**Mecanum robot car chassis for hired-out teaching kits**

**Who and why**
- A rental firm lends robotics kits to schools and holiday camps.
- It needs a bare four-wheel base that drives forward, sideways and on the spot. Pupils add battery, controller and sensors.
- Kits come back knocked about and go out again the same week.

**Goals**
- Carry 1.5 kg while driving.
- Bear 10 kg resting on the deck, as when kits are piled up.
- Reach 0.5 m/s with the payload, in any direction, on 6 V.
- Let a light gate read wheel travel in steps of 12 mm or less.
- A worn wheel or motor can be changed in 15 minutes with hand tools.

**Limits**
- 200 x 160 x 70 mm at most, to fit the storage tray.
- 450 g at most, without the pupils' electronics.
- At least 15 mm clear under the chassis, for cables on the floor.
- Indoor hard floors, 10 to 35 °C, dusty.
- No burrs or sharp edges where children's hands go.

**Must fit**
- Boards of many makes, on M3 spacers.
- Controllers with four motor lines, each ending in a two-pole JST RCY socket (2.5 mm pitch, 3 A); 5 A peak in all.
- Slotted light gates of type ITR9608, with arms 4.4 mm thick, one at each wheel. The pupils fit them.

**Volume and cost**
- 4,000 a year.
- Parts for one chassis: 20 € at most.

**Maker**
- A small teaching-equipment company that assembles and packs. Its regular suppliers do moulding, casting, machining, sheet metal, wire and tube work, printing, wood and finishing, and trade in motors, bearings and fasteners.

# The design

## What each wheel has to bear

I take the chassis as 0.4 kg.

- **Driving:** 1.9 kg x 9.81 / 4 = 4.7 N a wheel.
- **At rest with 10 kg:** 10.4 kg x 9.81 / 4 = 25.5 N a wheel.
- **Torque:** I assume that rolling resistance is a tenth of the weight, 1.9 N. On a 30 mm wheel radius that is 1.9 / 4 x 30 = 14 mN·m a wheel.

## Four motors in a 200 mm tray

The 20 € decides the drive. Metal-geared motors with ball bearings, at roughly 6 € each, would use up the whole sum. The plastic 1:48 "TT" gear motor costs a fraction of that and has a shaft on both sides, one end for the wheel and one for the encoder disc.

| Choice | Taken | Alternative | Why it loses |
|---|---|---|---|
| Motor direction | tails toward the middle | tails outward | At a 110 mm wheelbase the length is 219 mm. With the wheels drawn together it fits, but the tails stand 24.5 mm past the wheels and take the knocks |
| Frame | one bent plate | flat plate and four brackets | four more pieces, with joints that can work loose |
| Frame material | 2 mm aluminium | steel | At 1.5 mm the deck weighs about 164 g and the chassis about 490 g. At 1 mm it has a third of the stiffness (200 x 1³ against 70 x 2³) |
| Rollers a wheel | nine | six | The roller's end radius falls below 30 − 24.1 / cos 30° = 2.2 mm, too little for pin, core and tread |
| Wheel frame | two moulded halves | one moulding | nine slanting pin holes would need nine slides |

Each rotor shaft ends 54.5 mm from its axle, so two motors in line need 109 mm. The wheelbase is 110 mm. Across the chassis, the facing encoder discs stand 24 mm apart, which leaves room for the gates' outer arms.

## The deck

The deck is 138 mm long and 80 mm wide over four tabs. Each tab hangs 33 mm below the top face and carries one motor by a peg and two M3 screws. The 53 mm between the tabs gives access to the motors' solder tags and the plugs.

With 10 kg along the centre line, the bending moment there is 51 N x 56.5 mm. The section left beside the holes is 116 mm long: 2,880 / (116 x 2² / 6) = 37 MPa, against a yield of at least 130 MPa.

Slots 4 mm wide take M3 spacers at any spacing along them. A 14 mm hole at the front passes the controller's lines.

## Nine rollers on a 60 mm circle

The roller axes lie 24.1 mm from the wheel's axis, at 45° to it. Rollers are 11.8 mm across in the middle and 9.1 mm at the ends, so they run on the wheel's circle. Between the ends of two rollers about 5° of it is missing, where the wheel sinks by less than 0.05 mm. Two wheels are right-handed and two left-handed, set on the diagonals, so the top rollers form an X and the chassis can also turn on the spot.

Each roller is a soft tread on a hard core, which turns on a 2 mm steel pin. When one roller takes the whole 25.5 N, the pin sees 25.5 x 25 / 4 / 0.785 = 203 MPa. Spring steel takes that with a wide margin.

The outer half grips each pin in a bore 2.7 mm deep, so pins and rollers stand by themselves during assembly. The inner half then comes straight down over the free ends, and five screws close the wheel.

## The overhung shaft

| Per wheel | Needed | Available |
|---|---|---|
| Torque, driving | 14 mN·m (assumed resistance) | 19.5 lasting, 78 at stall |
| Speed with payload | 159 rpm for 0.5 m/s forward | 240 x (1 − 14/78) = 197 rpm, or 0.62 m/s |

The gearbox's plain bores are the only wheel bearing. The wheel's middle lies 17.4 mm outside the root of the shaft's flats, where the nylon section has a modulus of about 9.6 mm³:

- **Driving:** (4.7 x 17.4 + 14) / 9.6 = 10 MPa. The 14 N·mm come from the 45° rollers, whose side thrust at the floor equals the drive force. At stall they are 78 N·mm, which makes 17 MPa.
- **10 kg at rest:** 25.5 x 17.4 / 9.6 = 46 MPa in the nylon alone, which is about its yield.

The hub screw therefore also works as a stiffener. At 30 mm long it runs 13 mm into the shaft, past the flats and through the outer bearing. A 25 mm screw would end right at the root of the flats. The shaft needs a pilot hole 14 mm deep, to be checked on the bought motor.

A separate wheel bearing would cure this, but it adds a housing and a bearing at each corner, against the 20 €. The deck has to bear its 10 kg all the same, so each tab must get one that carries the wheel without the nylon; its size, weight and price are still to be worked out. None of the changes asked for here and below is in the model that follows yet; they and the buyer's answer on the diagonals hold up its release.

A nylon coupling joins the shaft's flats to a hexagon in the wheel. Crush ribs on both take up the play, so reversals don't work the screw loose.

## Pieces and processes

At 4,000 chassis a year there are 16,000 wheels and 144,000 rollers, which pays for moulds. The deck, at 4,000, stays with laser and press brake.

| Piece | Count | Material | Process | What it asks of the shape |
|---|---|---|---|---|
| Deck | 1 | aluminium 5052-H32 | laser, bend, tumble, anodise | 2 mm inside bends |
| Wheel halves, outer and inner | 4 + 4, half of each hand | ABS | injection moulding | all pockets open along the wheel's axis |
| Roller core | 36 | PP | injection moulding | bore drafted from both ends |
| Roller tread | 36 | TPE | moulded over the core | parting seam sunk 0.1 mm |
| Roller pin | 36 | spring steel | wire, cut and chamfered | plain, 30 mm long |
| Hub cap | 4 | ABS, painted | injection moulding | hollow back |
| Coupling | 4 | PA6 | injection moulding | parted at its shoulder |
| Encoder disc | 4 | ABS | injection moulding | slots straight through |

Bought: gear motors, M3 x 25 screws with nylon-insert nuts, tapping screws, RCY plugs, one adhesive mount and a cable tie. Still to be added are the wheel bearings, the gate brackets and the adapter plate.

## Leads and plugs

Two leads from each motor pass under its strap to an RCY plug. A stalled motor draws 1.2 A against the plug's 3 A; four draw 4.8 A. The four plugs are tied two by two under the middle of the deck, mouths forward, so a pull on the controller's lines goes into the tie and not the solder tags.

## Putting it together and changing parts

1. Solder the leads. Lift each motor in from below, peg into its hole, and fit screws and nuts.
2. Press on the discs. Stick on the mount and tie the plugs.
3. Press on the couplings through the tabs.
4. Push on the finished wheels and caps, and drive one hub screw each.

A wheel comes off with one screw. For a motor, the wheel, coupling and two more screws follow, and the tie is cut. The disc moves over to the new motor, which needs its leads soldered on. That takes more than hand tools, so spare motors are supplied with leads and plug already on them, and with a new tie.

## Check against the brief

| Target | Verdict |
|---|---|
| 200 x 160 x 70 mm | met: 170 x 140 x 60 |
| 450 g | met only without the parts still to be added: specified at 400 g, which is about what the pieces add up to; that leaves 450 − 400 = 50 g for the wheel bearings, gate brackets and adapter plate together, and for whatever stronger motors would weigh more |
| 15 mm clearance | met: 17.5 mm at tabs and discs, about 17 mm at the leads |
| 1.5 kg driving | to be tested for wear and fatigue; about 10 MPa in the shaft, 17 at stall |
| 10 kg at rest | missed as a standing load, because the shafts creep; as a passing load, to be tested |
| 0.5 m/s, all directions | forward and sideways to be tested, 0.62 m/s estimated; missed on the diagonals, where only two wheels drive: 0.62 / √2 = 0.44 m/s at most. The full speed there takes 0.5 x √2 / 0.1885 x 60 = 225 rpm at 1.9 / 2 x 30 / √2 = 20 mN·m a wheel, so a stronger, dearer gear motor within the 5 A: does the buyer want that, or is the slower diagonal enough? |
| Travel steps of 12 mm | met: 188.5 / 20 slots = 9.4 mm |
| Light gate | missed: the room is there, a 4.9 mm gap for the 4.4 mm arm, 4.7 mm with the shaft's end play taken up, but the deck has no bracket for a gate; one must be added at each wheel, its shape and fixing to be worked out on the bought gate and then tested |
| M3 boards | missed in part: spacing is free along the slots, but across the deck they allow only 15.5, 27, 42.5 or 58 mm at the front and 58 mm at the rear; other boards may need an adapter plate, so the kit must include one with those boards' hole patterns, its weight and price to be worked out |
| RCY sockets, 5 A | plugs met: 2 x 1.2 = 2.4 A at most, in a reversal at full speed, against 3 A; 5 A in all not shown: 4.8 A with every motor stalled, but up to 9.6 A if all reverse at once. The stall current must be measured, and the kit must ask for controllers that ramp reversals |
| 15-minute repair | to be tested |
| Knocks in hire | not shown: a blow on a wheel bends its overhung shaft; to be drop-tested with the wheel bearings in |
| Hard floors, dust, 10 to 35 °C | to be tested; the rollers' bores are open to dust |
| No sharp edges | to be tested by hand; the deck is tumbled, and the 25 mm motor screws end 0.2 mm past their nuts under it, where 30 mm ones would stand out 5.2 mm |
| 4,000 a year | the processes suit it; the time to fit 144,000 pins and rollers a year must be worked out with the maker |
| 20 € | not costed, so all parts must be priced before release; served by the plastic gear motors, the one-piece frame and moulds without slides, but the wheel bearings, gate brackets, adapter plate and any stronger motors come on top |

Trade-offs still open:

- There is no suspension, so on an uneven floor two wheels can carry most of the load: up to 10.4 x 9.81 / 2 = 51 N each at rest, for which the wheel bearings must be sized.
- The wheel's lobes run only 0.8 mm above the floor, and less under load, so carpet will rub on them. If they touch a hard floor with 1.5 kg aboard, which is to be tried, they must be drawn in.
- Each wheel change wears the hub screw's thread in the nylon shaft. A test must show how many it lasts, and the kit must say when to replace the motor.

design.py (build123d, millimetres) builds the pieces and their assembly, and ends with product, the parts list, where each made piece names the folder of its shop programs. Its other words: bodies: what moves as one, the first standing still; joins: how the copies of a body hold; joints: a tree, each at 0 in the pose drawn; couples: gears, screws, belts and cables; rolls: how it runs on the floor; cables: drawn only; order: each copy with the way it comes from, and how far; show: about six seconds of the product at work; along: threaded on before the wire is fixed; carries: the load of its use; yearly: how many are made in a year; spec: the ratings, loads, sizes and flows of such a product; drives: what moves each axis; tools: tool points with their payload. Part 1 of 2:

FILE: design.py
"""Mecanum chassis: a bent deck, four TT gear motors with encoder discs, and four wheels of nine rollers.

+x is the robot's right and +y its front, the end with the large hole.
"""

from functools import cache
from math import acos, atan2, cos, degrees, hypot, pi, radians, sin, tan

from build123d import *


# Chassis
LENGTH, WIDTH, WHEEL_D, WHEEL_W = 170, 140, 60, 27
WHEELBASE, TRACK, AXLE_Z = LENGTH - WHEEL_D, WIDTH - WHEEL_W, WHEEL_D / 2
DRAFT, LEAST_DRAFT = 1, 0.6  # degrees: on moulded walls, and in bores and seats

# Deck
SHEET = 2
BEND_R = 2  # inside radius of the tabs' bends
DECK_L, DECK_W, DECK_TOP = 138, 80, 50.5  # DECK_W is over the tabs
DECK_CORNER = 1
TAB_FROM, TAB_TO, TAB_BOTTOM, TAB_CORNER = 26.5, 68, 17.5, 4
TAB_SHAFT_HOLE, TAB_PEG_HOLE, TAB_SCREW_HOLE = 11, 4.5, 3.4  # behind the wheels
FLAT_W = DECK_W - 2 * (BEND_R + SHEET)  # between the bends
HOLE_ROW, SLOT_ROW, INNER_SLOT_ROW, SLOT_W = 21.5, 29, 13.5, 4
DECK_HOLES = [  # x, y, diameter
    (0, 42.5, 14), (0, 26, 4), (0, 6, 4),
    (HOLE_ROW, -28.5, 4), (HOLE_ROW, -41.5, 2), (-HOLE_ROW, -41.5, 3),
    *[(side * x, y, d) for side in (1, -1) for x, y, d in
      [(HOLE_ROW, 59.5, 2), (HOLE_ROW, 41, 2), (SLOT_ROW, -12.5, 4), (HOLE_ROW, -55.5, 4), (HOLE_ROW, -60.5, 2)]],
]
DECK_SLOTS = [(side * x, y0, y1) for side in (1, -1) for x, y0, y1 in  # x, and y from end to end
              [(SLOT_ROW, 27, 61), (INNER_SLOT_ROW, 23, 61), (SLOT_ROW, -63, -29)]]

# Rollers
ROLLERS, ROLLER_ANGLE = 9, 45
ROLLER_D, ROLLER_END_D = 11.8, 9.1
ROLLER_L, ROLLER_EDGE = 24, 0.6
SEAM_W, SEAM_DEPTH = 0.3, 0.1  # the mould's seam round the middle, sunk under the running face
ROLLER_R = (WHEEL_D - ROLLER_D) / 2  # wheel's axis to roller's axis; the rollers' joint outline is the wheel's circle
CORE_D, CORE_END_D, CORE_L, CORE_BORE = 7.6, 6, 24.6, 2.2  # hard core, whose ends are the thrust faces
PIN_D, PIN_L, PIN_CHAMFER = 2, 30, 0.2
LOBE_SPAN = CORE_L + 0.4  # between the two lobes that carry a roller
ROLLER_GAP = 0.7  # between a tread and the ring
PIN_PRESS, PIN_THROAT, PIN_SUNK = 0.02, 1.7, 2.7  # pressed lightly to the floor of a keyhole bore in the outer half; the inner half keeps it there
PIN_RIB, PIN_RIB_RAMP = 0.12, 0.6  # a crush rib in that bore's roof takes up the moulding's scatter
PIN_PLAY, PIN_END_PLAY, PIN_LEAD_IN = 0.1, 0.2, 0.5  # each side, in the inner half's pocket
PIN_SHIFT = LOBE_SPAN / 2 + PIN_SUNK - PIN_L / 2  # outward from the roller's middle

# Wheel halves: z runs outward from the wheel's middle plane
PARTING_Z = 8.8  # widest line of ring and lobes
RING_R, DISH_R, CREST_EDGE = 23.8, 17.75, 0.8
RING_SHOULDER, RING_CROWN = (19, 13), (13, 15.3)  # r, z on the ring's domed side
LOBE_AT, LOBE_LONG, LOBE_ROUND, LOBE_LEAN, LOBE_BLEND = (21.3, 10.3), 6.5, 4.3, -22, 3  # tips drawn in to run 0.8 above the floor
CORING_END, CORING_W, CORING_LEAN, CORING_TOP = (20.7, 12.1), 2.4, 19, 10.9  # pocket under each lobe's root
OUTER_CORING_L, INNER_CORING_L = 7.2, 5.4
OUTER_HOLLOW = [(16.6, 10.4), (18, 11.6), (21.4, 10)]  # r, z of the roof of the ring's hollows, a wall under the skin
INNER_HOLLOW = [(19.1, 11.2), (21.4, 10)]
WALL = 1.5
JOINT_Z = 4  # the halves meet so far inboard of the middle
SEAT_R, SEAT_TOP, SEAT_FLOOR = 14.7, 11, 4  # recess for the cap
DRUM_R = SEAT_R + WALL  # under the rollers
CAP_BOSS_D, CAP_Z = 9.5, 6
INNER_FLOOR_R = 16.8
FRAME_SCREWS, FRAME_SCREW_R, FRAME_SCREW_D, FRAME_SCREW_L = 5, 14.2, 2.2, 9.5
BOSS_D, BOSS_TOP, BOSS_PILOT, FRAME_SCREW_HOLE = 4.4, 7.5, 1.8, 2.5
HUB_D, HUB_OUT, PILOT_L = 10.6, 8, 2  # hexagon socket, and the pilot between the halves
HUB_IN = 2 * PARTING_Z - RING_CROWN[1]  # the hub bears on the outer half's floor, so the hub screw clamps a solid stack
DOWEL_D, DOWEL_BOSS_D = 2.4, 3.4  # clocks the halves, between two screws
SLIP, LEAD_IN, ROOT_R = 0.2, 0.3, 0.5  # play on the diameter of moulded seats, their chamfers, and inside corners

# Hub cap: z from its back
CAP_D, CAP_RIM_H, CAP_SPOKES = 29.2, 5.5, 5
CAP_H, CAP_STEM_R, CAP_BEAD_W, CAP_BEAD_EDGE = 6.2, 7.5, 1.3, 0.3
CAP_SLEEVE_D, CAP_BORE = 8, 6
CAP_FLOOR, CAP_BACK, CAP_NOTCH = 1.5, 2.8, 1.7
WINDOW_ROOT, WINDOW_KNEE, WINDOW_TIP = (3.4, 1.0), (6.6, 2.6), (11.9, 3.5)  # half of a window between two spokes
FORK_ROOT, FORK_TIP = (8.4, 1.2), (12.0, 3.1)  # half of the window in a spoke's fork
STUD_R, STUD_D, STUD_H, KEY_W, KEY_HOLE = 4.6, 1.7, 5, 2.6, 1  # mock wheel nuts; one is square

# TT gear motor: z is the output shaft, the face against the tab is z = 0, the motor lies at -x
BOX_NOSE, BOX_TAIL, BOX_H, BOX_T, BOX_CORNER, BOX_EDGE, BOX_SEAM = 11.2, 26, 22.5, 18.8, 4.5, 0.5, 8.2
BOX_WALL = 1.2
LUG_L, LUG_W, LUG_T, LUG_HOLE = 5, 5, 2.6, 2.6
NECK_END, NECK_T = 38, 17.4
HOOK_AT, HOOK_L, HOOK_RAMP, HOOK_BARB, HOOK_W, HOOK_H = 32, 2, 2.5, 0.6, 4, 1.8
MOUNT_AT, MOUNT_PITCH, MOUNT_D, MOUNT_L, MOUNT_BOSS = 20.6, 17.5, 3, 25, 4.6  # TT motor: two M3 screws, which end just past their nuts
PEG_AT, PEG_D, PEG_H = 11, 4, 2
SHAFT_D, SHAFT_FLATS, SHAFT_OUT, FLATS_L = 5.4, 3.6, 9, 7.9  # TT motor shaft
SHAFT_BOSS_D, SHAFT_BOSS_H, SHAFT_PILOT, SHAFT_PILOT_L, SHAFT_COLLAR = 7.2, 0.8, 1.9, 14, 6.4
CASE_SCREW_AT, CASE_SCREW_D, CASE_SCREW_L, CASE_SCREW_HEAD = (24, 7.5), 1.6, 12, 3
STRAP_W, STRAP_T, STRAP_FROM, STRAP_BEND, STRAP_EYE = 9, 0.7, 30, 2.5, 13.5
STRAP_PAD_L, STRAP_PAD_W, STRAP_PAD_CORNER, STRAP_WINDOW_L, STRAP_WINDOW_W = 9, 10.5, 1, 5.5, 5.5

# Gear train, 48 to 1
MODULE, PRESSURE_ANGLE, SHIFT, ADDENDUM, BACKLASH = 0.5, 20, 0.35, 0.95, 0.06
PINION, CROWN, CROWN_PINION, SECOND, SECOND_PINION, THIRD, THIRD_PINION, OUTPUT = 8, 24, 10, 20, 9, 24, 10, 30
GEAR_PIN_D, GEAR_PIN_SUNK, GEAR_SLEEVE, RUN = 1.5, 0.4, 2.8, 0.06  # RUN: play on a diameter
GEAR_STEPS = (1.4, 4.5, 7.2, 10.4)  # depths under the mounting face at which the gears' faces change
END_PLAY = 0.2
CROWN_X, THIRD_Y = -18, -3.4
CROWN_RIM, CROWN_FACE, CROWN_WEB, CROWN_ROOT_W, CROWN_TIP_W = 6.6, 0.9, 1, 0.85, 0.2

# Size 130 motor: z is its shaft, the can's front is z = 0, the tags stand out at +y
MOTOR_AT = 26.5
CAN_D, CAN_FLATS, CAN_L, END_CAP_L, TAIL_D, TAIL_L = 20.1, 15.1, 20, 5, 10, 1.8
END_CAP_EDGE, CAN_TAB_W, CAN_TAB_L, CAN_TAB_SET, CAN_SLIT = 2, 2.2, 2, 0.3, 0.7  # two tabs of the can hold the end cap
CAN_VENT_AT, CAN_VENT_L, CAN_VENT_W = 17.5, 1.2, 2.5
CAN_WALL, CAN_BOSS_D, CAN_BOSS_H, BUSH_L, END_CAP_WALL = 0.5, 6.1, 1.6, 2, 1.2
ROTOR_SHAFT_D, ROTOR_NOSE, ROTOR_TAIL, PINION_L = 2, 4.4, 28, 2.6
ROTOR_D, STACK_FROM, STACK_L, POLES, POLE_W, SHOE_T, SHOE_ANGLE = 13, 5, 8, 3, 2, 0.9, 96
COIL_FROM, COIL_TO, COIL_T = 2.2, 4.8, 1.6
AIR_GAP, MAGNET_W, MAGNET_L = 0.4, 11, 12
COMMUTATOR_D, COMMUTATOR_FROM, COMMUTATOR_L, RISER_D = 3.8, 17.5, 6.1, 6
TAG_X, TAG_TIP, TAG_Z, TAG_W, TAG_T = 5.6, 9.8, 22, 2, 0.3

# Coupling, encoder disc and hub screw
COUPLING_D, HEXAGON, HEXAGON_L, SOCKET_L = 9.5, 6.7, 7.5, 7.7
CLOSE, COUPLING_PRESS, SOCKET_RIBS, HEXAGON_RIBS = 0.1, 0.2, 2.6, 2.8  # play across its flats, which pairs of crush ribs so far apart take up
HUB_SCREW_D, HUB_SCREW_L, HUB_SCREW_HOLE = 2.5, 30, 2.8  # its steel runs on through the gearbox's outer bearing and stiffens the shaft
DISC_D, DISC_T, DISC_SLOTS, DISC_SLOT_W, DISC_SLOT_FROM, DISC_SLOT_TO = 25, 2.2, 20, 1.1, 7.3, 10.7
DISC_RECESS, DISC_RIM, DISC_BEAD_R, DISC_BEAD_W = 0.7, 1.2, 6.4, 0.8  # on the side toward the gearbox
DISC_HUB_WALL, DISC_HUB_L = 1.3, 6
DISC_PRESS, RIB_SIDE, RIB_RAMP, RIB_RAMP_L = 0.2, 0.7, 25, 1.2  # four crush ribs, tight across the shaft

# Motor leads, and their plugs in a block under the deck
LEAD_D, LEAD_BEND, LEAD_ROWS = 1, 4.5, (9.5, 12)  # LEAD_ROWS: y at which a motor's two leads pass under its strap
PLUG_POLES, PLUG_PITCH, PLUG_Y = 2, 2.5, -8  # JST RCY, wire to wire, 2.5 mm pitch
PLUG_W, PLUG_T, PLUG_L, PLUG_EDGE, PLUG_WALL, PLUG_MOUTH_L, PLUG_KEY = 6.6, 3.8, 18, 0.5, 0.6, 8, 0.7
CONTACT_W, CONTACT_FROM, CONTACT_PIN, CONTACT_PIN_L, CRIMP_L = 1.6, 1, 0.6, 5.5, 3
TIE_MOUNT_W, TIE_MOUNT_H, TIE_MOUNT_BASE, TIE_MOUNT_CORNER, SADDLE_W, TUNNEL_W, TUNNEL_H = 19, 4.3, 1.5, 2, 12, 3.5, 1.5
TIE_W, TIE_T, TIE_HEAD = 2.5, 1, (3.6, 4.7, 5)

BASE = (Align.CENTER, Align.CENTER, Align.MIN)
HANGING = (Align.CENTER, Align.CENTER, Align.MAX)
ROLLER_PLANE = Plane((ROLLER_R, 0, 0), x_dir=(1, 0, 0), z_dir=(0, sin(radians(ROLLER_ANGLE)), cos(radians(ROLLER_ANGLE))))
MOTOR_PLANE = Plane((-MOTOR_AT, 0, -BOX_T / 2), x_dir=(0, 1, 0), z_dir=(1, 0, 0))
SHAFT_PLANE = Plane.XY.rotated((0, 0, 90))  # the shaft's flats face along x
MOUNTS = [(-MOUNT_AT, side * MOUNT_PITCH / 2) for side in (1, -1)]
CASE_SCREWS = [(-CASE_SCREW_AT[0], side * CASE_SCREW_AT[1]) for side in (1, -1)]
TAB_HOLES = [(0, 0, TAB_SHAFT_HOLE), (-PEG_AT, 0, TAB_PEG_HOLE), *[(x, y, TAB_SCREW_HOLE) for x, y in MOUNTS]]


def lean(height, angle=DRAFT):
    """How far a drafted wall of that height stands back."""
    return height * tan(radians(angle))


def polar(r, angle):
    return Vector(r * cos(radians(angle)), r * sin(radians(angle)))


def bearing(a, b):
    return degrees(atan2(b.Y - a.Y, b.X - a.X))


def turned(*points):
    """A closed outline (r, z), ready to be revolved about z."""
    with BuildSketch(Plane.XZ) as outline:
        Polygon(*points, align=None)
    return outline.sketch


def post(d, start, end, draft=DRAFT):
    """A drafted round on the z axis that is d across at start and narrows toward end."""
    with BuildPart() as round_:
        revolve(turned((0, start), (d / 2, start), (d / 2 - lean(abs(end - start), draft), end), (0, end)), Axis.Z)
    return round_.part


def flatted(d, flats, plane):
    """A circle with two flats: the motor's can, its neck and the output shaft."""
    with BuildSketch(plane) as outline:
        Circle(d / 2)
        Rectangle(d + 1, flats, mode=Mode.INTERSECT)
    return outline.sketch


def crush_rib(height, length, ramp, draft=0):
    """A ridge on the face x = 0, which runs along z and ramps down at its far end."""
    sunk = height / 2
    with BuildPart() as rib:
        for z, crest in ((0, height), (length - ramp, height), (length, -sunk / 2)):
            with BuildSketch(Plane((-lean(z, draft), 0, z))):
                Polygon((-sunk, -crest - sunk), (crest, 0), (-sunk, crest + sunk), align=None)
        loft(ruled=True)
    return rib.part


# ---------------------------------------------------------------- deck

def make_deck():
    """Origin in the middle of the top face."""
    depth = DECK_TOP - TAB_BOTTOM
    with BuildPart() as deck:
        with BuildSketch(Plane.XZ) as channel:
            Rectangle(DECK_W, depth, align=(Align.CENTER, Align.MAX))
            fillet(channel.vertices().group_by(Axis.Y)[-1], BEND_R + SHEET)
            with Locations((0, -SHEET)):
                RectangleRounded(DECK_W - 2 * SHEET, 2 * depth, BEND_R, align=(Align.CENTER, Align.MAX), mode=Mode.SUBTRACT)
        extrude(amount=TAB_TO, both=True)
        Box(DECK_W, 2 * TAB_FROM, depth, align=HANGING, mode=Mode.SUBTRACT)
        fillet(deck.edges().filter_by(Axis.X).group_by(Axis.Z)[0], TAB_CORNER)
        with BuildSketch():
            RectangleRounded(FLAT_W, DECK_L, DECK_CORNER)
        extrude(amount=-SHEET)
        with BuildSketch():
            for x, y, d in DECK_HOLES:
                with Locations((x, y)):
                    Circle(d / 2)
            for x, y0, y1 in DECK_SLOTS:
                with Locations((x, (y0 + y1) / 2)):
                    SlotOverall(y1 - y0, SLOT_W, rotation=90)
        extrude(amount=-SHEET, mode=Mode.SUBTRACT)
        with BuildSketch(Plane.YZ):
            for along, up, d in TAB_HOLES:
                with Locations(*[(end * (WHEELBASE / 2 + along), AXLE_Z - DECK_TOP + up) for end in (1, -1)]):
                    Circle(d / 2)
        extrude(amount=DECK_W, both=True, mode=Mode.SUBTRACT)
    return deck.part


# ---------------------------------------------------------------- rollers

def barrel(middle_d, end_d, length):
    """Half section of a barrel about z."""
    with BuildSketch(Plane.XZ) as section:
        with BuildLine():
            ThreePointArc((end_d / 2, -length / 2), (middle_d / 2, 0), (end_d / 2, length / 2))
            Polyline((end_d / 2, length / 2), (0, length / 2), (0, -length / 2), (end_d / 2, -length / 2))
        make_face()
    return section.sketch


def make_roller_core():
    with BuildPart() as core:
        revolve(barrel(CORE_D, CORE_END_D, CORE_L), Axis.Z)
        mouth, end = CORE_BORE / 2 + lean(CORE_L / 2, LEAST_DRAFT), CORE_L / 2
        revolve(turned((0, -end), (mouth + LEAD_IN, -end), (mouth, LEAD_IN - end), (CORE_BORE / 2, 0), (mouth, end - LEAD_IN), (mouth + LEAD_IN, end), (0, end)), Axis.Z, mode=Mode.SUBTRACT)
    return core.part


def make_roller_tread():
    with BuildPart() as tread:
        revolve(barrel(ROLLER_D, ROLLER_END_D, ROLLER_L), Axis.Z)
        fillet([face.outer_wire().edge() for face in tread.faces().filter_by(Plane.XY)], ROLLER_EDGE)
        seam = ROLLER_D / 2 - SEAM_DEPTH
        revolve(turned((seam, 0), (seam + 2 * SEAM_DEPTH, -SEAM_W), (seam + 2 * SEAM_DEPTH, SEAM_W)), Axis.Z, mode=Mode.SUBTRACT)
        revolve(barrel(CORE_D, CORE_END_D, CORE_L), Axis.Z, mode=Mode.SUBTRACT)
    return tread.part


def make_roller_pin():
    with BuildPart() as pin:
        Cylinder(PIN_D / 2, PIN_L)
        chamfer(pin.edges().filter_by(GeomType.CIRCLE), PIN_CHAMFER)
    return pin.part


# ---------------------------------------------------------------- wheel halves

@cache
def lobed_ring():
    """The skin of a right-hand wheel half: a domed ring with a rounded lobe at the end of each roller."""
    with BuildPart() as lobe:
        add(Rot(-30, 0, 0) * Rot(0, 115, 0) * Solid.make_sphere(1))
        scale(by=(LOBE_LONG, LOBE_ROUND, LOBE_ROUND))
    above = [RING_CROWN, RING_SHOULDER]
    below = [(r, 2 * PARTING_Z - z) for r, z in reversed(above)]
    with BuildPart() as ring:
        with BuildSketch(Plane.XZ.rotated((0, 0, 3))):
            with BuildLine():
                Spline(*above, (RING_R, PARTING_Z), *below)
                Polyline(above[0], (0, above[0][1]), (0, below[-1][1]), below[-1])
            make_face()
        revolve(axis=Axis.Z)
        with PolarLocations(0, ROLLERS):
            add(Pos(*LOBE_AT, PARTING_Z) * Rot(0, 0, LOBE_LEAN) * lobe.part)
        fillet(ring.edges(Select.NEW), LOBE_BLEND)
    return ring.part


def trough(radius, along, depth):
    """A U round a roller's axis, open toward the wheel's middle plane."""
    flare = 3 * DRAFT
    side = polar(radius, -flare)
    with BuildSketch(ROLLER_PLANE.offset(along)) as section:
        with BuildLine():
            ThreePointArc((-side.X, side.Y), (0, -radius), side)
            Polyline(side, (side.X + lean(depth, flare), depth), (-side.X - lean(depth, flare), depth), (-side.X, side.Y))
        make_face()
    return section.sketch


@cache
def roller_room():
    """Room for half a roller, which opens along the wheel's axis."""
    sag = (ROLLER_D - ROLLER_END_D) / 2
    with BuildPart() as room:
        loft([trough(ROLLER_D / 2 + ROLLER_GAP - sag * (2 * s / ROLLER_L) ** 2, s, 0.7 * ROLLER_D) for s in (-ROLLER_L / 6, ROLLER_L / 6, LOBE_SPAN / 2)])
    return room.part


def pin_bore():
    """The outer half's blind bore along a roller's axis. It grips the pin, so the roller stands by itself.
    Its steel is carried by a blade along the wheel's axis, and strips out through that blade's throat, which the pin can't pass."""
    face, r = LOBE_SPAN / 2, (PIN_D - PIN_PRESS) / 2
    floor = face + PIN_SUNK
    corner = ROLLER_PLANE.from_local_coords((0, r + PIN_PLAY / 2, floor))
    roof = Plane(ROLLER_PLANE.from_local_coords((0, -r, floor)), x_dir=ROLLER_PLANE.y_dir, z_dir=-ROLLER_PLANE.z_dir)
    with BuildPart() as blade:
        with BuildSketch(ROLLER_PLANE.offset(floor)):
            neck, depth = PIN_THROAT / 2, ROLLER_D / 2
            Polygon((-neck, 0), (neck, 0), (neck + lean(depth), depth), (-neck - lean(depth), depth), align=None)
        extrude(amount=-PIN_SUNK - LEAD_IN)
        split(bisect_by=Plane(corner, z_dir=(0, -1, -lean(1))))
    with BuildPart() as bore:
        add(ROLLER_PLANE * revolve(turned((0, face - LEAD_IN), (r + 2 * LEAD_IN, face - LEAD_IN), (r, face + LEAD_IN), (r, floor), (0, floor)), Axis.Z, mode=Mode.PRIVATE))
        add(blade.part)
        add(roof * crush_rib(PIN_RIB, PIN_SUNK - LEAD_IN, PIN_RIB_RAMP), mode=Mode.SUBTRACT)
    return bore.part


def pin_pocket():
    """The inner half's pocket, which comes down over a pin's free end along the wheel's axis and boxes it in."""
    face, r = LOBE_SPAN / 2, PIN_D / 2 + PIN_PLAY
    floor = PIN_L / 2 - PIN_SHIFT + PIN_END_PLAY
    sections = []
    for along, flare in ((face - PIN_LEAD_IN, 2 * PIN_LEAD_IN), (face + PIN_LEAD_IN, 0), (floor, 0)):
        side = r + lean(floor - along) + flare
        end_wall = PIN_D / 2 - PIN_CHAMFER + lean(floor - along, ROLLER_ANGLE + DRAFT) + flare  # lies along the pin's chamfer
        with BuildSketch(ROLLER_PLANE.offset(along)) as section:
            with Locations((0, -r - flare)):
                RectangleRounded(2 * side, r + flare + end_wall, side - PIN_CHAMFER, align=(Align.CENTER, Align.MIN))
        sections.append(section.sketch)
    with BuildPart() as pocket:
        loft(sections, ruled=True)
    return pocket.part


def coring(length):
    """The pocket that keeps a lobe's root thin."""
    with BuildPart() as pocket:
        with BuildSketch(Plane.XY.offset(CORING_TOP)):
            with Locations(Vector(CORING_END) - polar(length / 2, CORING_LEAN)):
                SlotOverall(length, CORING_W, rotation=CORING_LEAN)
        extrude(amount=-CORING_TOP, taper=-DRAFT)
    return pocket.part


def ring_hollow(roof):
    """The ring's hollow between two lobes. It leaves a rib on each side of a lobe's pocket."""
    pitch, top = 360 / ROLLERS, WHEEL_W / 2
    (inside, low), (outside, _) = roof[0], roof[-1]
    root = Vector(CORING_END) - polar(INNER_CORING_L, CORING_LEAN)
    with BuildPart() as ribs:
        with BuildSketch(Plane(root, x_dir=polar(1, CORING_LEAN + 90), z_dir=polar(1, CORING_LEAN))):
            wide = CORING_W / 2 + WALL
            Polygon((lean(top) - wide, 0), (wide - lean(top), 0), (wide, top), (-wide, top), align=None)
        extrude(amount=OUTER_CORING_L, both=True)
    with BuildPart() as hollow:
        with BuildSketch(Plane.XZ.rotated((0, 0, bearing(Vector(), root) - pitch))) as section:
            Polygon((inside - lean(low - WALL), WALL), *roof, (outside + lean(low - WALL), WALL), align=None)
            chamfer(section.vertices().sort_by(Axis.Y)[2:], ROOT_R)
        revolve(axis=Axis.Z, revolution_arc=pitch)
        with Locations(Rot(0, 0, 0), Rot(0, 0, -pitch)):
            add(ribs.part, mode=Mode.SUBTRACT)
    return hollow.part


def outer_pockets():
    return [coring(OUTER_CORING_L), ring_hollow(OUTER_HOLLOW), pin_bore()]


def inner_pockets():
    return [coring(INNER_CORING_L), ring_hollow(INNER_HOLLOW), pin_pocket()]


@cache
def wheel_side():
    """What the two halves of a wheel share: the lobed ring with room for the rollers."""
    with BuildPart() as side:
        add(lobed_ring())
        with PolarLocations(0, ROLLERS):
            add(roller_room(), mode=Mode.SUBTRACT)
    return side.part


def dish(*floor):
    """The hollow in a wheel's side, from the axis along these points (r, z) to the rounded crest."""
    top = WHEEL_W / 2
    with BuildSketch(Plane.XZ) as section:
        Polygon(*floor, (DISH_R, top), (RING_R, top), (RING_R, top + WALL + 1), (0, top + WALL + 1), align=None)
        fillet(section.vertices().sort_by_distance((DISH_R, top))[0], CREST_EDGE)
        fillet(section.vertices().sort_by_distance(floor[1])[0], ROOT_R)
    return section.sketch


def outer_dish():
    return dish((0, SEAT_FLOOR), (SEAT_R, SEAT_FLOOR), (SEAT_R + lean(SEAT_TOP - SEAT_FLOOR), SEAT_TOP))


def inner_dish():
    return dish((0, JOINT_Z + WALL), (INNER_FLOOR_R, JOINT_Z + WALL))


@cache
def make_outer_half_right():
    under = SEAT_FLOOR - WALL
    pilot_r = (HUB_D + SLIP) / 2
    with BuildPart() as half:
        add(wheel_side())
        for pocket in outer_pockets():
            with PolarLocations(0, ROLLERS):
                add(pocket, mode=Mode.SUBTRACT)
        # Drum and floor
        revolve(turned((0, under), (SEAT_R, under), (SEAT_R + lean(under + JOINT_Z), -JOINT_Z), (DRUM_R, -JOINT_Z),
                       (DRUM_R + lean(JOINT_Z + PARTING_Z), PARTING_Z), (0, PARTING_Z)), Axis.Z)
        revolve(outer_dish(), Axis.Z, mode=Mode.SUBTRACT)
        # Seat for the cap, and the pilot for the inner half's hub
        with BuildSketch(Plane.XY.offset(SEAT_FLOOR)):
            Circle(CAP_BOSS_D / 2)
        extrude(amount=CAP_Z - SEAT_FLOOR, taper=2 * DRAFT)
        revolve(turned((pilot_r, under), (pilot_r, under - PILOT_L + LEAD_IN), (pilot_r + LEAD_IN, under - PILOT_L),
                       (pilot_r + WALL * 0.7, under - PILOT_L), (pilot_r + WALL * 0.8, under)), Axis.Z)
        add(post(HUB_SCREW_HOLE, CAP_Z, 0, -DRAFT), mode=Mode.SUBTRACT)
        # Screw bosses, whose tops key the cap, and the dowel
        with PolarLocations(FRAME_SCREW_R, FRAME_SCREWS):
            add(post(BOSS_D, under, -JOINT_Z))
            add(post(BOSS_D, SEAT_FLOOR, BOSS_TOP))
            add(post(BOSS_PILOT, -JOINT_Z, BOSS_TOP - WALL, LEAST_DRAFT), mode=Mode.SUBTRACT)
        with Locations((-FRAME_SCREW_R, 0)):
            add(post(DOWEL_BOSS_D, under, -JOINT_Z))
            add(post(DOWEL_D, -JOINT_Z, -JOINT_Z - WALL))
        chamfer(half.faces().sort_by(Axis.Z)[0].edges(), LEAD_IN)
    return half.part


@cache
def make_inner_half_right():
    floor = JOINT_Z + WALL
    with BuildPart() as half:
        add(wheel_side())
        for pocket in inner_pockets():
            with PolarLocations(0, ROLLERS):
                add(pocket, mode=Mode.SUBTRACT)
        split(bisect_by=Plane.XY.offset(JOINT_Z))
        revolve(inner_dish(), Axis.Z, mode=Mode.SUBTRACT)
        # Hub with the coupling's hexagon socket
        revolve(turned((0, -HUB_IN), (HUB_D / 2 - LEAD_IN, -HUB_IN), (HUB_D / 2, LEAD_IN - HUB_IN), (HUB_D / 2 + lean(JOINT_Z + HUB_IN), JOINT_Z),
                       (HUB_D / 2 + lean(JOINT_Z + HUB_IN), floor), (HUB_D / 2, HUB_OUT), (0, HUB_OUT)), Axis.Z)
        with BuildSketch(Plane.XY.offset(HUB_OUT)):
            RegularPolygon((HEXAGON + CLOSE) / 2, 6, major_radius=False)
        extrude(amount=-HUB_OUT - HUB_IN, taper=LEAST_DRAFT, mode=Mode.SUBTRACT)
        chamfer(half.edges(Select.LAST).filter_by(Plane.XY).group_by(Axis.Z)[-1], LEAD_IN)
        # Holes for the screws and the dowel
        with BuildSketch(Plane.XY.offset(JOINT_Z)):
            with PolarLocations(FRAME_SCREW_R, FRAME_SCREWS):
                Circle(FRAME_SCREW_HOLE / 2)
            with Locations((-FRAME_SCREW_R, 0)):
                Circle((DOWEL_D + SLIP) / 2)
        extrude(amount=WALL, mode=Mode.SUBTRACT)
    return half.part


def make_outer_half_left():
    with BuildPart() as half:
        mirror(make_outer_half_right(), Plane.XZ)
    return half.part


def make_inner_half_left():
    with BuildPart() as half:
        mirror(make_inner_half_right(), Plane.XZ)
    return half.part


# ---------------------------------------------------------------- hub cap, coupling, encoder disc

def window(*side):
    """A window of the cap that is symmetric about x and ends at the rim; side: its corners from the hub outward."""
    other = [(x, -y) for x, y in side]
    with BuildSketch() as outline:
        with BuildLine():
            Polyline(*reversed(other), *side)
            ThreePointArc(side[-1], (hypot(*side[-1]), 0), other[-1])
        make_face()
        fillet(outline.vertices(), 0.5)
    return outline.sketch


def cap_back():
    """The hollow behind the spokes, and the notches that sit over the wheel's screw bosses."""
    inner, outer = CAP_SLEEVE_D / 2, CAP_D / 2 - WALL
    with BuildPart() as back:
        revolve(turned((inner - lean(CAP_BACK), 0), (outer + lean(CAP_BACK), 0), (outer, CAP_BACK), (inner, CAP_BACK)), Axis.Z)
        with PolarLocations(FRAME_SCREW_R, FRAME_SCREWS):
            add(post(BOSS_D + SLIP + LEAD_IN, 0, CAP_NOTCH, 5 * DRAFT))
    return back.part


def make_hub_cap():
    between = 180 / CAP_SPOKES
    key = 7 * between
    opening, fork = window(WINDOW_ROOT, WINDOW_KNEE, WINDOW_TIP), window(FORK_ROOT, FORK_TIP)
    with BuildPart() as cap:
        revolve(turned((0, 0), (CAP_D / 2, 0), (CAP_D / 2 - lean(CAP_RIM_H), CAP_RIM_H - LEAD_IN), (CAP_D / 2 - lean(CAP_RIM_H) - LEAD_IN, CAP_RIM_H), (0, CAP_RIM_H)), Axis.Z)
        # A raised bead runs up each arm of a fork and over the rim to the next
        with BuildSketch(Plane.XY.offset(CAP_RIM_H)):
            Circle(FORK_ROOT[0] + CAP_BEAD_W)
            with PolarLocations(0, CAP_SPOKES, between):
                add(offset(opening, CAP_BEAD_W, mode=Mode.PRIVATE))
            Circle(CAP_STEM_R, mode=Mode.SUBTRACT)
        extrude(amount=CAP_H - CAP_RIM_H)
        fillet(cap.faces().sort_by(Axis.Z)[-1].edges(), CAP_BEAD_EDGE)
        with BuildSketch(Plane.XY.offset(CAP_H)):
            with PolarLocations(0, CAP_SPOKES, between):
                add(opening)
            with PolarLocations(0, CAP_SPOKES):
                add(fork)
        extrude(amount=-CAP_H, taper=2 * DRAFT, mode=Mode.SUBTRACT)
        add(post(CAP_SLEEVE_D, CAP_H, 0, -DRAFT))
        with BuildSketch():
            with PolarLocations(STUD_R, CAP_SPOKES - 1, key + 2 * between, 360 - 2 * between):
                Circle(STUD_D / 2 + lean(STUD_H))
            with PolarLocations(STUD_R + KEY_HOLE / 2, 1, key):
                Rectangle(KEY_W, KEY_W)
        extrude(amount=STUD_H, taper=DRAFT)
        with Locations(polar(STUD_R + KEY_HOLE / 2, key) + Vector(0, 0, STUD_H)):
            Cylinder(KEY_HOLE / 2, 2 * KEY_HOLE, align=HANGING, mode=Mode.SUBTRACT)
        revolve(turned((0, 0), (HUB_SCREW_HOLE / 2, 0), (HUB_SCREW_HOLE / 2, CAP_FLOOR), (CAP_BORE / 2 - lean(CAP_H), CAP_FLOOR),
                       (CAP_BORE / 2, CAP_H), (0, CAP_H)), Axis.Z, mode=Mode.SUBTRACT)
        add(cap_back(), mode=Mode.SUBTRACT)
    return cap.part


COUPLING_Z = SHAFT_OUT - SOCKET_L  # from the gearbox's face
COUPLING_L = (TRACK - DECK_W) / 2 + SHEET - HUB_OUT - COUPLING_Z  # to the shoulder that the wheel stops on


def make_coupling():
    """Socket for the TT motor's shaft at z = 0, hexagon for the wheel above. Both are pressed in on ribs and have no backlash."""
    rib = (CLOSE + COUPLING_PRESS) / 2
    in_socket = Rot(0, 180, 0) * crush_rib(rib, SOCKET_L - LEAD_IN, RIB_RAMP_L)
    on_hexagon = crush_rib(rib, HEXAGON_L - LEAD_IN, RIB_RAMP_L, LEAST_DRAFT)
    with BuildPart() as coupling:
        add(post(COUPLING_D, COUPLING_L, 0))
        with BuildSketch(Plane.XY.offset(COUPLING_L)):
            RegularPolygon(HEXAGON / 2, 6, major_radius=False)
        extrude(amount=HEXAGON_L, taper=LEAST_DRAFT)
        chamfer(coupling.faces().sort_by(Axis.Z)[-1].edges(), LEAD_IN)
        extrude(flatted(SHAFT_D + CLOSE, SHAFT_FLATS + CLOSE, SHAFT_PLANE), amount=SOCKET_L, mode=Mode.SUBTRACT)
        chamfer(coupling.faces().sort_by(Axis.Z)[0].edges(), LEAD_IN)
        add(post(HUB_SCREW_HOLE, SOCKET_L, COUPLING_L + HEXAGON_L, -DRAFT), mode=Mode.SUBTRACT)
        with Locations((0, 0, SOCKET_L)), PolarLocations((SHAFT_FLATS + CLOSE) / 2, 2), GridLocations(0, SOCKET_RIBS, 1, 2):
            add(in_socket)
        with Locations((0, 0, COUPLING_L)), PolarLocations(HEXAGON / 2, 3, 30), GridLocations(0, HEXAGON_RIBS, 1, 2):
            add(on_hexagon)
    return coupling.part


def make_encoder_disc():
    """Flat face on z = 0; the hub stops on the shoulder of the TT motor's shaft."""
    with BuildPart() as disc:
        web, rim = DISC_T - DISC_RECESS, DISC_D / 2 - DISC_RIM
        revolve(turned((0, 0), (DISC_D / 2, 0), (DISC_D / 2 - lean(DISC_T), DISC_T), (rim + lean(DISC_RECESS), DISC_T), (rim, web), (0, web)), Axis.Z)
        extrude(flatted(SHAFT_D + 2 * DISC_HUB_WALL, SHAFT_FLATS + 2 * DISC_HUB_WALL, SHAFT_PLANE.offset(web)), amount=DISC_HUB_L - web, taper=DRAFT)
        fillet(disc.faces().filter_by(Plane.XY).sort_by(Axis.Z)[1].edges(), ROOT_R)
        with BuildSketch(Plane.XY.offset(web)):
            Circle(DISC_BEAD_R + DISC_BEAD_W / 2)
            Circle(DISC_BEAD_R - DISC_BEAD_W / 2, mode=Mode.SUBTRACT)
        extrude(amount=DISC_RECESS)
        with BuildSketch():
            with PolarLocations((DISC_SLOT_FROM + DISC_SLOT_TO) / 2, DISC_SLOTS):
                Rectangle(DISC_SLOT_TO - DISC_SLOT_FROM, DISC_SLOT_W)
        extrude(amount=DISC_T, mode=Mode.SUBTRACT)
        with BuildSketch(SHAFT_PLANE):
            add(flatted(SHAFT_D + SLIP, SHAFT_FLATS + SLIP, Plane.XY))
            for across, turn in ((SHAFT_D, 0), (SHAFT_FLATS, 90)):
                with PolarLocations((across - DISC_PRESS + hypot(RIB_SIDE, RIB_SIDE)) / 2, 2, turn):
                    Rectangle(RIB_SIDE, RIB_SIDE, rotation=45, mode=Mode.SUBTRACT)
        extrude(amount=DISC_HUB_L, mode=Mode.SUBTRACT)
        mouth = SLIP + 2 * LEAD_IN
        extrude(flatted(SHAFT_D + mouth, SHAFT_FLATS + mouth, SHAFT_PLANE.offset(DISC_HUB_L)), amount=-RIB_RAMP_L, taper=RIB_RAMP, mode=Mode.SUBTRACT)
    return disc.part


# ---------------------------------------------------------------- TT gear motor: gearbox

def centres(a, b):
    return MODULE * (a + b) / 2


def between_axes(a, to_a, b, to_b):
    """The axis that lies at these distances from a and b, to the left of the line from a to b."""
    span = (b - a).length
    return a + polar(to_a, bearing(a, b) + degrees(acos((to_a**2 + span**2 - to_b**2) / (2 * to_a * span))))


OUTPUT_AXIS, CROWN_AXIS = Vector(0, 0), Vector(CROWN_X, 0)
THIRD_AXIS = Vector(-((centres(THIRD_PINION, OUTPUT) ** 2 - THIRD_Y**2) ** 0.5), THIRD_Y)
SECOND_AXIS = between_axes(CROWN_AXIS, centres(CROWN_PINION, SECOND), THIRD_AXIS, centres(SECOND_PINION, THIRD))
GEAR_AXES = [CROWN_AXIS, SECOND_AXIS, THIRD_AXIS]
GEAR_END = BOX_T - BOX_WALL - END_PLAY


def teeth(count, shift, toward, depth):
    """An involute gear's outline at that depth. A pinion has a tooth, a wheel a gap, in the direction of its mate."""
    pitch, pressure = MODULE * count / 2, radians(PRESSURE_ANGLE)
    base, tip, root = pitch * cos(pressure), pitch + MODULE * (ADDENDUM + shift), pitch - MODULE * (1.25 - shift)
    thick = MODULE * (pi / 2 + 2 * shift * tan(pressure)) - BACKLASH
    radii = [max(base, root), (2 * max(base, root) + tip) / 3, tip]
    flank = [(r, degrees(thick / (2 * pitch) + tan(pressure) - pressure - tan(acos(base / r)) + acos(base / r))) for r in radii]
    foot, step = flank[0][1], 360 / count
    with BuildSketch(Plane.XY.offset(-depth)) as gear:
        with BuildLine():
            for k in range(count):
                at = toward + step * (k + (shift < 0) / 2)
                for side in (-1, 1):
                    ThreePointArc(*[polar(r, at + side * half) for r, half in flank])
                Line(polar(tip, at - flank[-1][1]), polar(tip, at + flank[-1][1]))
                gap = [polar(radii[0], at + foot), polar(root, at + foot), polar(root, at + step - foot), polar(radii[0], at + step - foot)]
                Polyline(*(gap if root < base else gap[1:3]))
        make_face()
    return gear.sketch


def sleeve(start, end, d=GEAR_SLEEVE):
    return Pos(0, 0, -end) * Solid.make_cylinder(d / 2, end - start)


def make_crown_gear():
    """Crown wheel with the first spur pinion."""
    pitch = BOX_T / 2 + MODULE * (PINION / 2 + SHIFT)
    root, tip = pitch + MODULE * 1.2, pitch - MODULE * ADDENDUM
    with BuildPart() as tooth:
        with BuildSketch(Plane.YZ.offset(CROWN_RIM - CROWN_FACE)):
            Polygon((-CROWN_ROOT_W / 2, -root), (CROWN_ROOT_W / 2, -root), (CROWN_TIP_W / 2, -tip), (-CROWN_TIP_W / 2, -tip), align=None)
        extrude(amount=CROWN_FACE - 0.05)
    with BuildPart() as gear:
        add(sleeve(root, root + CROWN_WEB, 2 * CROWN_RIM))
        with PolarLocations(0, CROWN, 180 / CROWN):
            add(tooth.part)
        extrude(teeth(CROWN_PINION, SHIFT, bearing(CROWN_AXIS, SECOND_AXIS), root), amount=root - GEAR_STEPS[2], dir=(0, 0, 1))
        add(sleeve(GEAR_STEPS[0], GEAR_END))
        add(sleeve(0, BOX_T, GEAR_PIN_D + RUN), mode=Mode.SUBTRACT)
    return gear.part


def make_second_gear():
    """Compound spur gear."""
    first, second, third, fourth = GEAR_STEPS
    with BuildPart() as gear:
        extrude(teeth(SECOND, -SHIFT, bearing(SECOND_AXIS, CROWN_AXIS), fourth), amount=fourth - third, dir=(0, 0, 1))
        extrude(teeth(SECOND_PINION, SHIFT, bearing(SECOND_AXIS, THIRD_AXIS), third), amount=third - second, dir=(0, 0, 1))
        add(sleeve(first, fourth))
        add(sleeve(0, BOX_T, GEAR_PIN_D + RUN), mode=Mode.SUBTRACT)
    return gear.part


def make_third_gear():
    """Compound spur gear."""
    first, second, third, _ = GEAR_STEPS
    with BuildPart() as gear:
        extrude(teeth(THIRD, -SHIFT, bearing(THIRD_AXIS, SECOND_AXIS), second), amount=third - second - 2 * END_PLAY, dir=(0, 0, -1))
        extrude(teeth(THIRD_PINION, SHIFT, bearing(THIRD_AXIS, OUTPUT_AXIS), second), amount=second - first, dir=(0, 0, 1))
        add(sleeve(first, GEAR_END))
        add(sleeve(0, BOX_T, GEAR_PIN_D + RUN), mode=Mode.SUBTRACT)
    return gear.part


def make_output_shaft():
    """Double shaft and output gear in one moulding."""
    first, second = GEAR_STEPS[:2]
    shoulder = SHAFT_OUT - FLATS_L
    with BuildPart() as shaft:
        extrude(flatted(SHAFT_D, SHAFT_FLATS, SHAFT_PLANE.offset(SHAFT_OUT)), amount=-BOX_T - 2 * SHAFT_OUT)
        ends = shaft.faces().sort_by(Axis.Z)
        chamfer(ends[0].edges() + ends[-1].edges(), LEAD_IN)
        add(sleeve(-shoulder, BOX_T + shoulder, SHAFT_D))
        add(sleeve(first, GEAR_END, SHAFT_COLLAR))
        extrude(teeth(OUTPUT, -SHIFT, bearing(OUTPUT_AXIS, THIRD_AXIS), first), amount=second - first - 2 * END_PLAY, dir=(0, 0, -1))
        add(sleeve(-SHAFT_OUT, SHAFT_PILOT_L - SHAFT_OUT, SHAFT_PILOT), mode=Mode.SUBTRACT)
    return shaft.part


def make_gear_pin():
    """Between the case halves."""
    with BuildPart() as pin:
        add(sleeve(GEAR_PIN_SUNK, BOX_T - GEAR_PIN_SUNK, GEAR_PIN_D))
    return pin.part


def case_outline(inset):
    with BuildSketch(Plane.XY.offset(-inset)) as outline:
        with Locations((BOX_NOSE - inset, 0)):
            Rectangle(BOX_NOSE + BOX_TAIL - 2 * inset, BOX_H - 2 * inset, align=(Align.MAX, Align.CENTER))
        fillet(outline.vertices().group_by(Axis.X)[-1], BOX_CORNER - inset)
    return outline.sketch


@cache
def gear_case():
    with BuildPart() as case:
        extrude(case_outline(0), amount=-BOX_T)
        faces = case.faces().sort_by(Axis.Z)
        fillet(faces[0].edges() + faces[-1].edges(), BOX_EDGE)
        extrude(flatted(BOX_H - 0.2, NECK_T, MOTOR_PLANE.offset(MOTOR_AT - BOX_TAIL)), amount=BOX_TAIL - NECK_END)
        with BuildSketch(Plane((-HOOK_AT, 0, -BOX_T / 2), x_dir=(1, 0, 0), z_dir=(0, -1, 0))):
            neck, lip = NECK_T / 2, NECK_T / 2 + STRAP_T + CLOSE
            hook = [(0, lip), (HOOK_BARB, lip), (HOOK_BARB, neck + HOOK_H), (-HOOK_L, neck + HOOK_H), (-HOOK_L - HOOK_RAMP, neck)]
            Polygon(*hook, *[(x, -y) for x, y in reversed(hook)], align=None)
        extrude(amount=HOOK_W / 2, both=True)
        with BuildSketch(Plane.XY.offset(-BOX_SEAM)) as lug:
            with Locations((BOX_NOSE + LUG_L / 2, 0)):
                Rectangle(LUG_L, LUG_W)
                Circle(LUG_HOLE / 2, mode=Mode.SUBTRACT)
            fillet(lug.vertices().group_by(Axis.X)[-1], 2 * BOX_EDGE)
        extrude(amount=-LUG_T)
        with Locations((-PEG_AT, 0)):
            Cylinder(PEG_D / 2, PEG_H, align=BASE)
        add(sleeve(-SHAFT_BOSS_H, BOX_T + SHAFT_BOSS_H, SHAFT_BOSS_D))
        # Gear room with its bosses, bearings and the motor's seat
        extrude(case_outline(BOX_WALL), amount=2 * BOX_WALL - BOX_T, mode=Mode.SUBTRACT)
        with Locations(*MOUNTS, *CASE_SCREWS):
            add(sleeve(BOX_WALL, BOX_T - BOX_WALL, MOUNT_BOSS - 0.4))
        with Locations(SECOND_AXIS):
            add(sleeve(GEAR_STEPS[-1] + END_PLAY, BOX_T - BOX_WALL, GEAR_SLEEVE))
        with Locations(CROWN_AXIS):
            add(sleeve(BOX_T / 2, BOX_T - BOX_WALL, 2 * (CROWN_RIM + 0.1)), mode=Mode.SUBTRACT)
        extrude(flatted(CAN_D, CAN_FLATS, MOTOR_PLANE), amount=-CAN_L, mode=Mode.SUBTRACT)
        with BuildSketch(MOTOR_PLANE):
            Circle(CAN_BOSS_D / 2)
        extrude(amount=ROTOR_NOSE, mode=Mode.SUBTRACT)
        add(sleeve(-SHAFT_OUT, BOX_T + SHAFT_OUT, SHAFT_D + 2 * RUN), mode=Mode.SUBTRACT)
        with Locations(*GEAR_AXES):
            add(make_gear_pin(), mode=Mode.SUBTRACT)
        with Locations(*MOUNTS):
            add(sleeve(0, BOX_T, MOUNT_D + 0.1), mode=Mode.SUBTRACT)
        with Locations(*CASE_SCREWS):
            add(sleeve(BOX_T - CASE_SCREW_HEAD - CASE_SCREW_L, BOX_T, CASE_SCREW_D), mode=Mode.SUBTRACT)
            add(sleeve(BOX_T - CASE_SCREW_HEAD, BOX_T, CASE_SCREW_HEAD + SLIP), mode=Mode.SUBTRACT)
    return case.part


def make_outer_case():
    with BuildPart() as case:
        add(gear_case())
        split(bisect_by=Plane.XY.offset(-BOX_SEAM), keep=Keep.TOP)
    return case.part


def make_inner_case():
    with BuildPart() as case:
        add(gear_case())
        split(bisect_by=Plane.XY.offset(-BOX_SEAM), keep=Keep.BOTTOM)
    return case.part

def make_motor_strap():
    """Clear strap round the motor's tail; its windows catch the hooks on the neck."""
    tail = MOTOR_AT + CAN_L + END_CAP_L
    with BuildPart() as strap:
        for grow, mode in ((STRAP_T, Mode.ADD), (0, Mode.SUBTRACT)):
            with BuildSketch(Plane.XZ) as side:
                with Locations((-HOOK_AT, -BOX_T / 2)):
                    Rectangle(tail + grow - HOOK_AT, NECK_T + 2 * grow, align=(Align.MAX, Align.CENTER))
                fillet(side.vertices().group_by(Axis.X)[0], STRAP_BEND - STRAP_T + grow)
            extrude(amount=STRAP_W / 2, both=True, mode=mode)
        with BuildSketch(MOTOR_PLANE.offset(MOTOR_AT - tail)):
            Circle(STRAP_EYE / 2)
        extrude(amount=-STRAP_T)
        with BuildSketch(MOTOR_PLANE.offset(MOTOR_AT - tail)):
            Circle((TAIL_D + SLIP) / 2)
        extrude(amount=-STRAP_T, mode=Mode.SUBTRACT)
        legs = [Plane.XY.offset((side * (NECK_T + STRAP_T) - BOX_T) / 2) for side in (1, -1)]
        with BuildSketch(*legs):
            with Locations((-STRAP_FROM, 0)):
                RectangleRounded(STRAP_PAD_L, STRAP_PAD_W, STRAP_PAD_CORNER, align=(Align.MAX, Align.CENTER))
        extrude(amount=STRAP_T / 2, both=True)
        with Locations((-HOOK_AT, 0, -BOX_T / 2)):
            Box(STRAP_WINDOW_L, STRAP_WINDOW_W, 2 * BOX_T, align=(Align.MAX, Align.CENTER, Align.CENTER), mode=Mode.SUBTRACT)
    return strap.part


# ---------------------------------------------------------------- TT gear motor: the size 130 motor

def make_motor_can():
    with BuildPart() as can:
        extrude(flatted(CAN_D, CAN_FLATS, Plane.XY), amount=-CAN_L)
        Cylinder(CAN_BOSS_D / 2, CAN_BOSS_H, align=BASE)
        extrude(flatted(CAN_D - 2 * CAN_WALL, CAN_FLATS - 2 * CAN_WALL, Plane.XY.offset(-CAN_WALL)), amount=-CAN_L, mode=Mode.SUBTRACT)
        add(sleeve(CAN_WALL - CAN_BOSS_H, CAN_WALL, CAN_BOSS_D - 2 * CAN_WALL), mode=Mode.SUBTRACT)
        Cylinder(ROTOR_SHAFT_D / 2 + CAN_WALL, CAN_BOSS_H, align=BASE, mode=Mode.SUBTRACT)
        # The two tabs, each between two slits, and the vent in the flat that has no tags
        with Locations((0, 0, -CAN_L)):
            Box(2 * CAN_D, CAN_TAB_W + 2 * CAN_SLIT, 2 * CAN_SLIT, mode=Mode.SUBTRACT)
        inside = [(CAN_D / 2 - CAN_WALL, CAN_SLIT - CAN_L), (CAN_D / 2 - CAN_WALL, -CAN_L), (CAN_D / 2 - CAN_WALL - CAN_TAB_SET, -CAN_L - CAN_TAB_L)]
        with BuildSketch(Plane.XZ):
            Polygon(*inside, *[(r + CAN_WALL, z) for r, z in reversed(inside)], align=None)
            mirror(about=Plane.YZ)
        extrude(amount=CAN_TAB_W / 2, both=True)
        with Locations((0, -CAN_FLATS / 2, -CAN_VENT_AT)):
            Box(CAN_VENT_W, 4 * CAN_WALL, CAN_VENT_L, mode=Mode.SUBTRACT)
    return can.part


def make_motor_bush():
    """Sintered front bearing."""
    with BuildPart() as bush:
        with BuildSketch(Plane.XY.offset(CAN_BOSS_H - CAN_WALL)):
            Circle(CAN_BOSS_D / 2 - CAN_WALL)
            Circle((ROTOR_SHAFT_D + RUN) / 2, mode=Mode.SUBTRACT)
        extrude(amount=-BUSH_L)
    return bush.part


def make_motor_magnet():
    """Ferrite arc."""
    with BuildPart() as magnet:
        with BuildSketch(Plane.XY.offset(-STACK_FROM - STACK_L / 2)):
            Circle(CAN_D / 2 - CAN_WALL)
            Circle(ROTOR_D / 2 + AIR_GAP, mode=Mode.SUBTRACT)
            Rectangle(CAN_D, MAGNET_W, align=(Align.MIN, Align.CENTER), mode=Mode.INTERSECT)
        extrude(amount=MAGNET_L / 2, both=True)
    return magnet.part


def make_motor_brush():
    """Leaf that bears on the commutator and ends outside as a solder tag."""
    touch, knee = COMMUTATOR_D / 2, CAN_FLATS / 2 - END_CAP_WALL - 1
    back = [(touch, -touch), (touch, touch / 2), (TAG_X, knee), (TAG_X, TAG_TIP)]
    with BuildPart() as brush:
        with BuildSketch():
            Polygon(*back, *[(x + TAG_T, y) for x, y in reversed(back)], align=None)
        extrude(amount=TAG_W / 2, both=True)
        with BuildSketch(Plane.YZ):
            with Locations((TAG_TIP - TAG_W / 2, 0)):
                Circle(TAG_W / 4)
        extrude(amount=CAN_D, mode=Mode.SUBTRACT)
    return brush.part


BRUSHES = [Pos(0, 0, -TAG_Z) * Rot(0, turn, 0) for turn in (0, 180)]


def make_motor_end_cap():
    with BuildPart() as cap:
        extrude(flatted(CAN_D, CAN_FLATS, Plane.XY.offset(-CAN_L)), amount=-END_CAP_L)
        fillet(cap.faces().sort_by(Axis.Z)[0].edges(), END_CAP_EDGE)
        add(sleeve(CAN_L, CAN_L + END_CAP_L + TAIL_L, TAIL_D))
        chamfer(cap.faces().sort_by(Axis.Z)[0].edges(), BOX_EDGE)
        # Spigot, brush room and rear bearing
        extrude(flatted(CAN_D - 2 * CAN_WALL, CAN_FLATS - 2 * CAN_WALL, Plane.XY.offset(-CAN_L)), amount=END_CAP_WALL)
        extrude(flatted(CAN_D - 2 * END_CAP_WALL, CAN_FLATS - 2 * END_CAP_WALL, Plane.XY.offset(END_CAP_WALL - CAN_L)), amount=-END_CAP_L, mode=Mode.SUBTRACT)
        add(sleeve(CAN_L, ROTOR_TAIL, ROTOR_SHAFT_D + RUN), mode=Mode.SUBTRACT)
        with Locations(*BRUSHES):
            add(make_motor_brush(), mode=Mode.SUBTRACT)
        # Recesses for the can's tabs
        with Locations(*[(side * CAN_D / 2, 0, -CAN_L) for side in (1, -1)]):
            Box(2 * (CAN_WALL + CAN_TAB_SET), CAN_TAB_W + 2 * CAN_SLIT, END_CAP_L, align=HANGING, mode=Mode.SUBTRACT)
    return cap.part


def make_rotor_shaft():
    with BuildPart() as shaft:
        add(sleeve(-ROTOR_NOSE, ROTOR_TAIL, ROTOR_SHAFT_D))
        chamfer(shaft.edges().filter_by(GeomType.CIRCLE), PIN_CHAMFER)
    return shaft.part


def make_rotor_core():
    """Stack of three-pole laminations."""
    with BuildPart() as core:
        with BuildSketch(Plane.XY.offset(-STACK_FROM)):
            with PolarLocations(0, POLES):
                Polygon((0, 0), polar(ROTOR_D, -SHOE_ANGLE / 2), polar(ROTOR_D, SHOE_ANGLE / 2), align=None)
            Circle(ROTOR_D / 2, mode=Mode.INTERSECT)
            Circle(ROTOR_D / 2 - SHOE_T, mode=Mode.SUBTRACT)
            with PolarLocations(0, POLES):
                Rectangle(ROTOR_D / 2 - SHOE_T / 2, POLE_W, align=(Align.MIN, Align.CENTER))
            Circle(ROTOR_SHAFT_D)
            Circle(ROTOR_SHAFT_D / 2, mode=Mode.SUBTRACT)
        extrude(amount=-STACK_L)
    return core.part


def make_rotor_coil():
    """Winding of one pole."""
    with BuildPart() as coil:
        with BuildSketch(Plane.YZ.offset(COIL_FROM)):
            with Locations((0, -STACK_FROM - STACK_L / 2)):
                RectangleRounded(POLE_W + 2 * COIL_T, STACK_L + 2 * COIL_T, COIL_T)
                Rectangle(POLE_W, STACK_L, mode=Mode.SUBTRACT)
        extrude(amount=COIL_TO - COIL_FROM)
    return coil.part


def make_commutator():
    """Three segments with the risers that the coils are soldered to."""
    with BuildPart() as commutator:
        add(sleeve(COMMUTATOR_FROM, COMMUTATOR_FROM + COMMUTATOR_L, COMMUTATOR_D))
        add(sleeve(COMMUTATOR_FROM, COMMUTATOR_FROM + 1, RISER_D))
        with BuildSketch():
            with PolarLocations(COMMUTATOR_D / 2 - TAG_T, POLES):
                Rectangle(RISER_D, TAG_T, align=(Align.MIN, Align.CENTER))
            Circle(ROTOR_SHAFT_D / 2)
        extrude(amount=-ROTOR_TAIL, mode=Mode.SUBTRACT)
    return commutator.part


def make_motor_pinion():
    """Pressed on the rotor's shaft."""
    with BuildPart() as pinion:
        extrude(teeth(PINION, SHIFT, -90, -ROTOR_NOSE), amount=PINION_L, dir=(0, 0, -1))
        Cylinder(ROTOR_SHAFT_D / 2, ROTOR_NOSE, align=BASE, mode=Mode.SUBTRACT)
    return pinion.part


# ---------------------------------------------------------------- standard parts

def pan_head_screw(d, length, head_d, head_h, point):
    """Cross-recessed; the head bears on z = 0, and the shank narrows over the length of its point."""
    tip = d / 10 if point > d / 2 else d / 2 - point
    with BuildPart() as screw:
        with BuildSketch(Plane.XZ):
            with BuildLine():
                Polyline((head_d * 0.29, head_h), (0, head_h), (0, -length), (tip, -length), (d / 2, point - length), (d / 2, 0), (head_d / 2, 0), (head_d / 2, head_h * 0.45))
                RadiusArc((head_d / 2, head_h * 0.45), (head_d * 0.29, head_h), -head_h * 0.7)
            make_face()
        revolve(axis=Axis.Z)
        with BuildSketch(Plane.XZ):
            Polygon((-d / 2, head_h), (-d / 6, head_h * 0.3), (d / 6, head_h * 0.3), (d / 2, head_h), align=None)
        slot = extrude(amount=d / 8, both=True, mode=Mode.SUBTRACT)
        add(slot.rotate(Axis.Z, 90), mode=Mode.SUBTRACT)
    return screw.part


def tapping_screw(d, length):
    return pan_head_screw(d, length, 1.9 * d, 0.83 * d, 0.8 * d)


def make_motor_screw():
    return pan_head_screw(MOUNT_D, MOUNT_L, 5.6, 2.4, 0.36)


def make_frame_screw():
    return tapping_screw(FRAME_SCREW_D, FRAME_SCREW_L)


def make_hub_screw():
    return tapping_screw(HUB_SCREW_D, HUB_SCREW_L)


def make_case_screw():
    return tapping_screw(CASE_SCREW_D, CASE_SCREW_L)


def make_motor_nut():
    """ISO 10511: the nylon insert keeps it tight on the shaking plastic gearbox."""
    flats, hexagon, height, collar, crown = 5.5, 2.4, 4, 5.2, 4.4
    with BuildPart() as nut:
        with BuildSketch():
            RegularPolygon(flats / 2, 6, major_radius=False)
        extrude(amount=height)
        revolve(turned((MOUNT_D / 2, 0), (flats / 2, 0), (flats * 0.6, 0.35), (flats * 0.6, hexagon - 0.35), (flats / 2, hexagon), (collar / 2, hexagon),
                       (collar / 2, height - 0.4), (crown / 2, height), (MOUNT_D / 2, height)), Axis.Z, mode=Mode.INTERSECT)
    return nut.part


def make_lead_plug():
    """JST RCY housing SYP-02T-1. The leads enter at y = 0, and the controller's line mates in the keyed mouth at the front."""
    with BuildPart() as plug:
        with BuildSketch(Plane.XZ):
            RectangleRounded(PLUG_W, PLUG_T, PLUG_EDGE)
            with GridLocations(PLUG_PITCH, 0, PLUG_POLES, 1):
                Rectangle(CONTACT_W, CONTACT_W, mode=Mode.SUBTRACT)
        extrude(amount=-PLUG_L)
        with BuildSketch(Plane.XZ.offset(-PLUG_L)) as mouth:
            Rectangle(PLUG_W - 2 * PLUG_WALL, PLUG_T - 2 * PLUG_WALL)
            chamfer(mouth.vertices().group_by(Axis.Y)[-1], PLUG_KEY)
        extrude(amount=PLUG_MOUTH_L, mode=Mode.SUBTRACT)
    return plug.part


def make_plug_contact():
    """Crimped on a lead at the back; its pin stands in the plug's mouth."""
    with BuildPart() as contact:
        with BuildSketch(Plane.XZ.offset(-CONTACT_FROM)):
            Rectangle(CONTACT_W, CONTACT_W)
        extrude(amount=CONTACT_FROM + PLUG_MOUTH_L - PLUG_L)
        with BuildSketch(Plane.XZ.offset(PLUG_MOUTH_L - PLUG_L)):
            Rectangle(CONTACT_PIN, CONTACT_PIN)
        extrude(amount=-CONTACT_PIN_L)
        with BuildSketch(Plane.XZ):
            Circle(LEAD_D / 2)
        extrude(amount=-CRIMP_L, mode=Mode.SUBTRACT)
    return contact.part
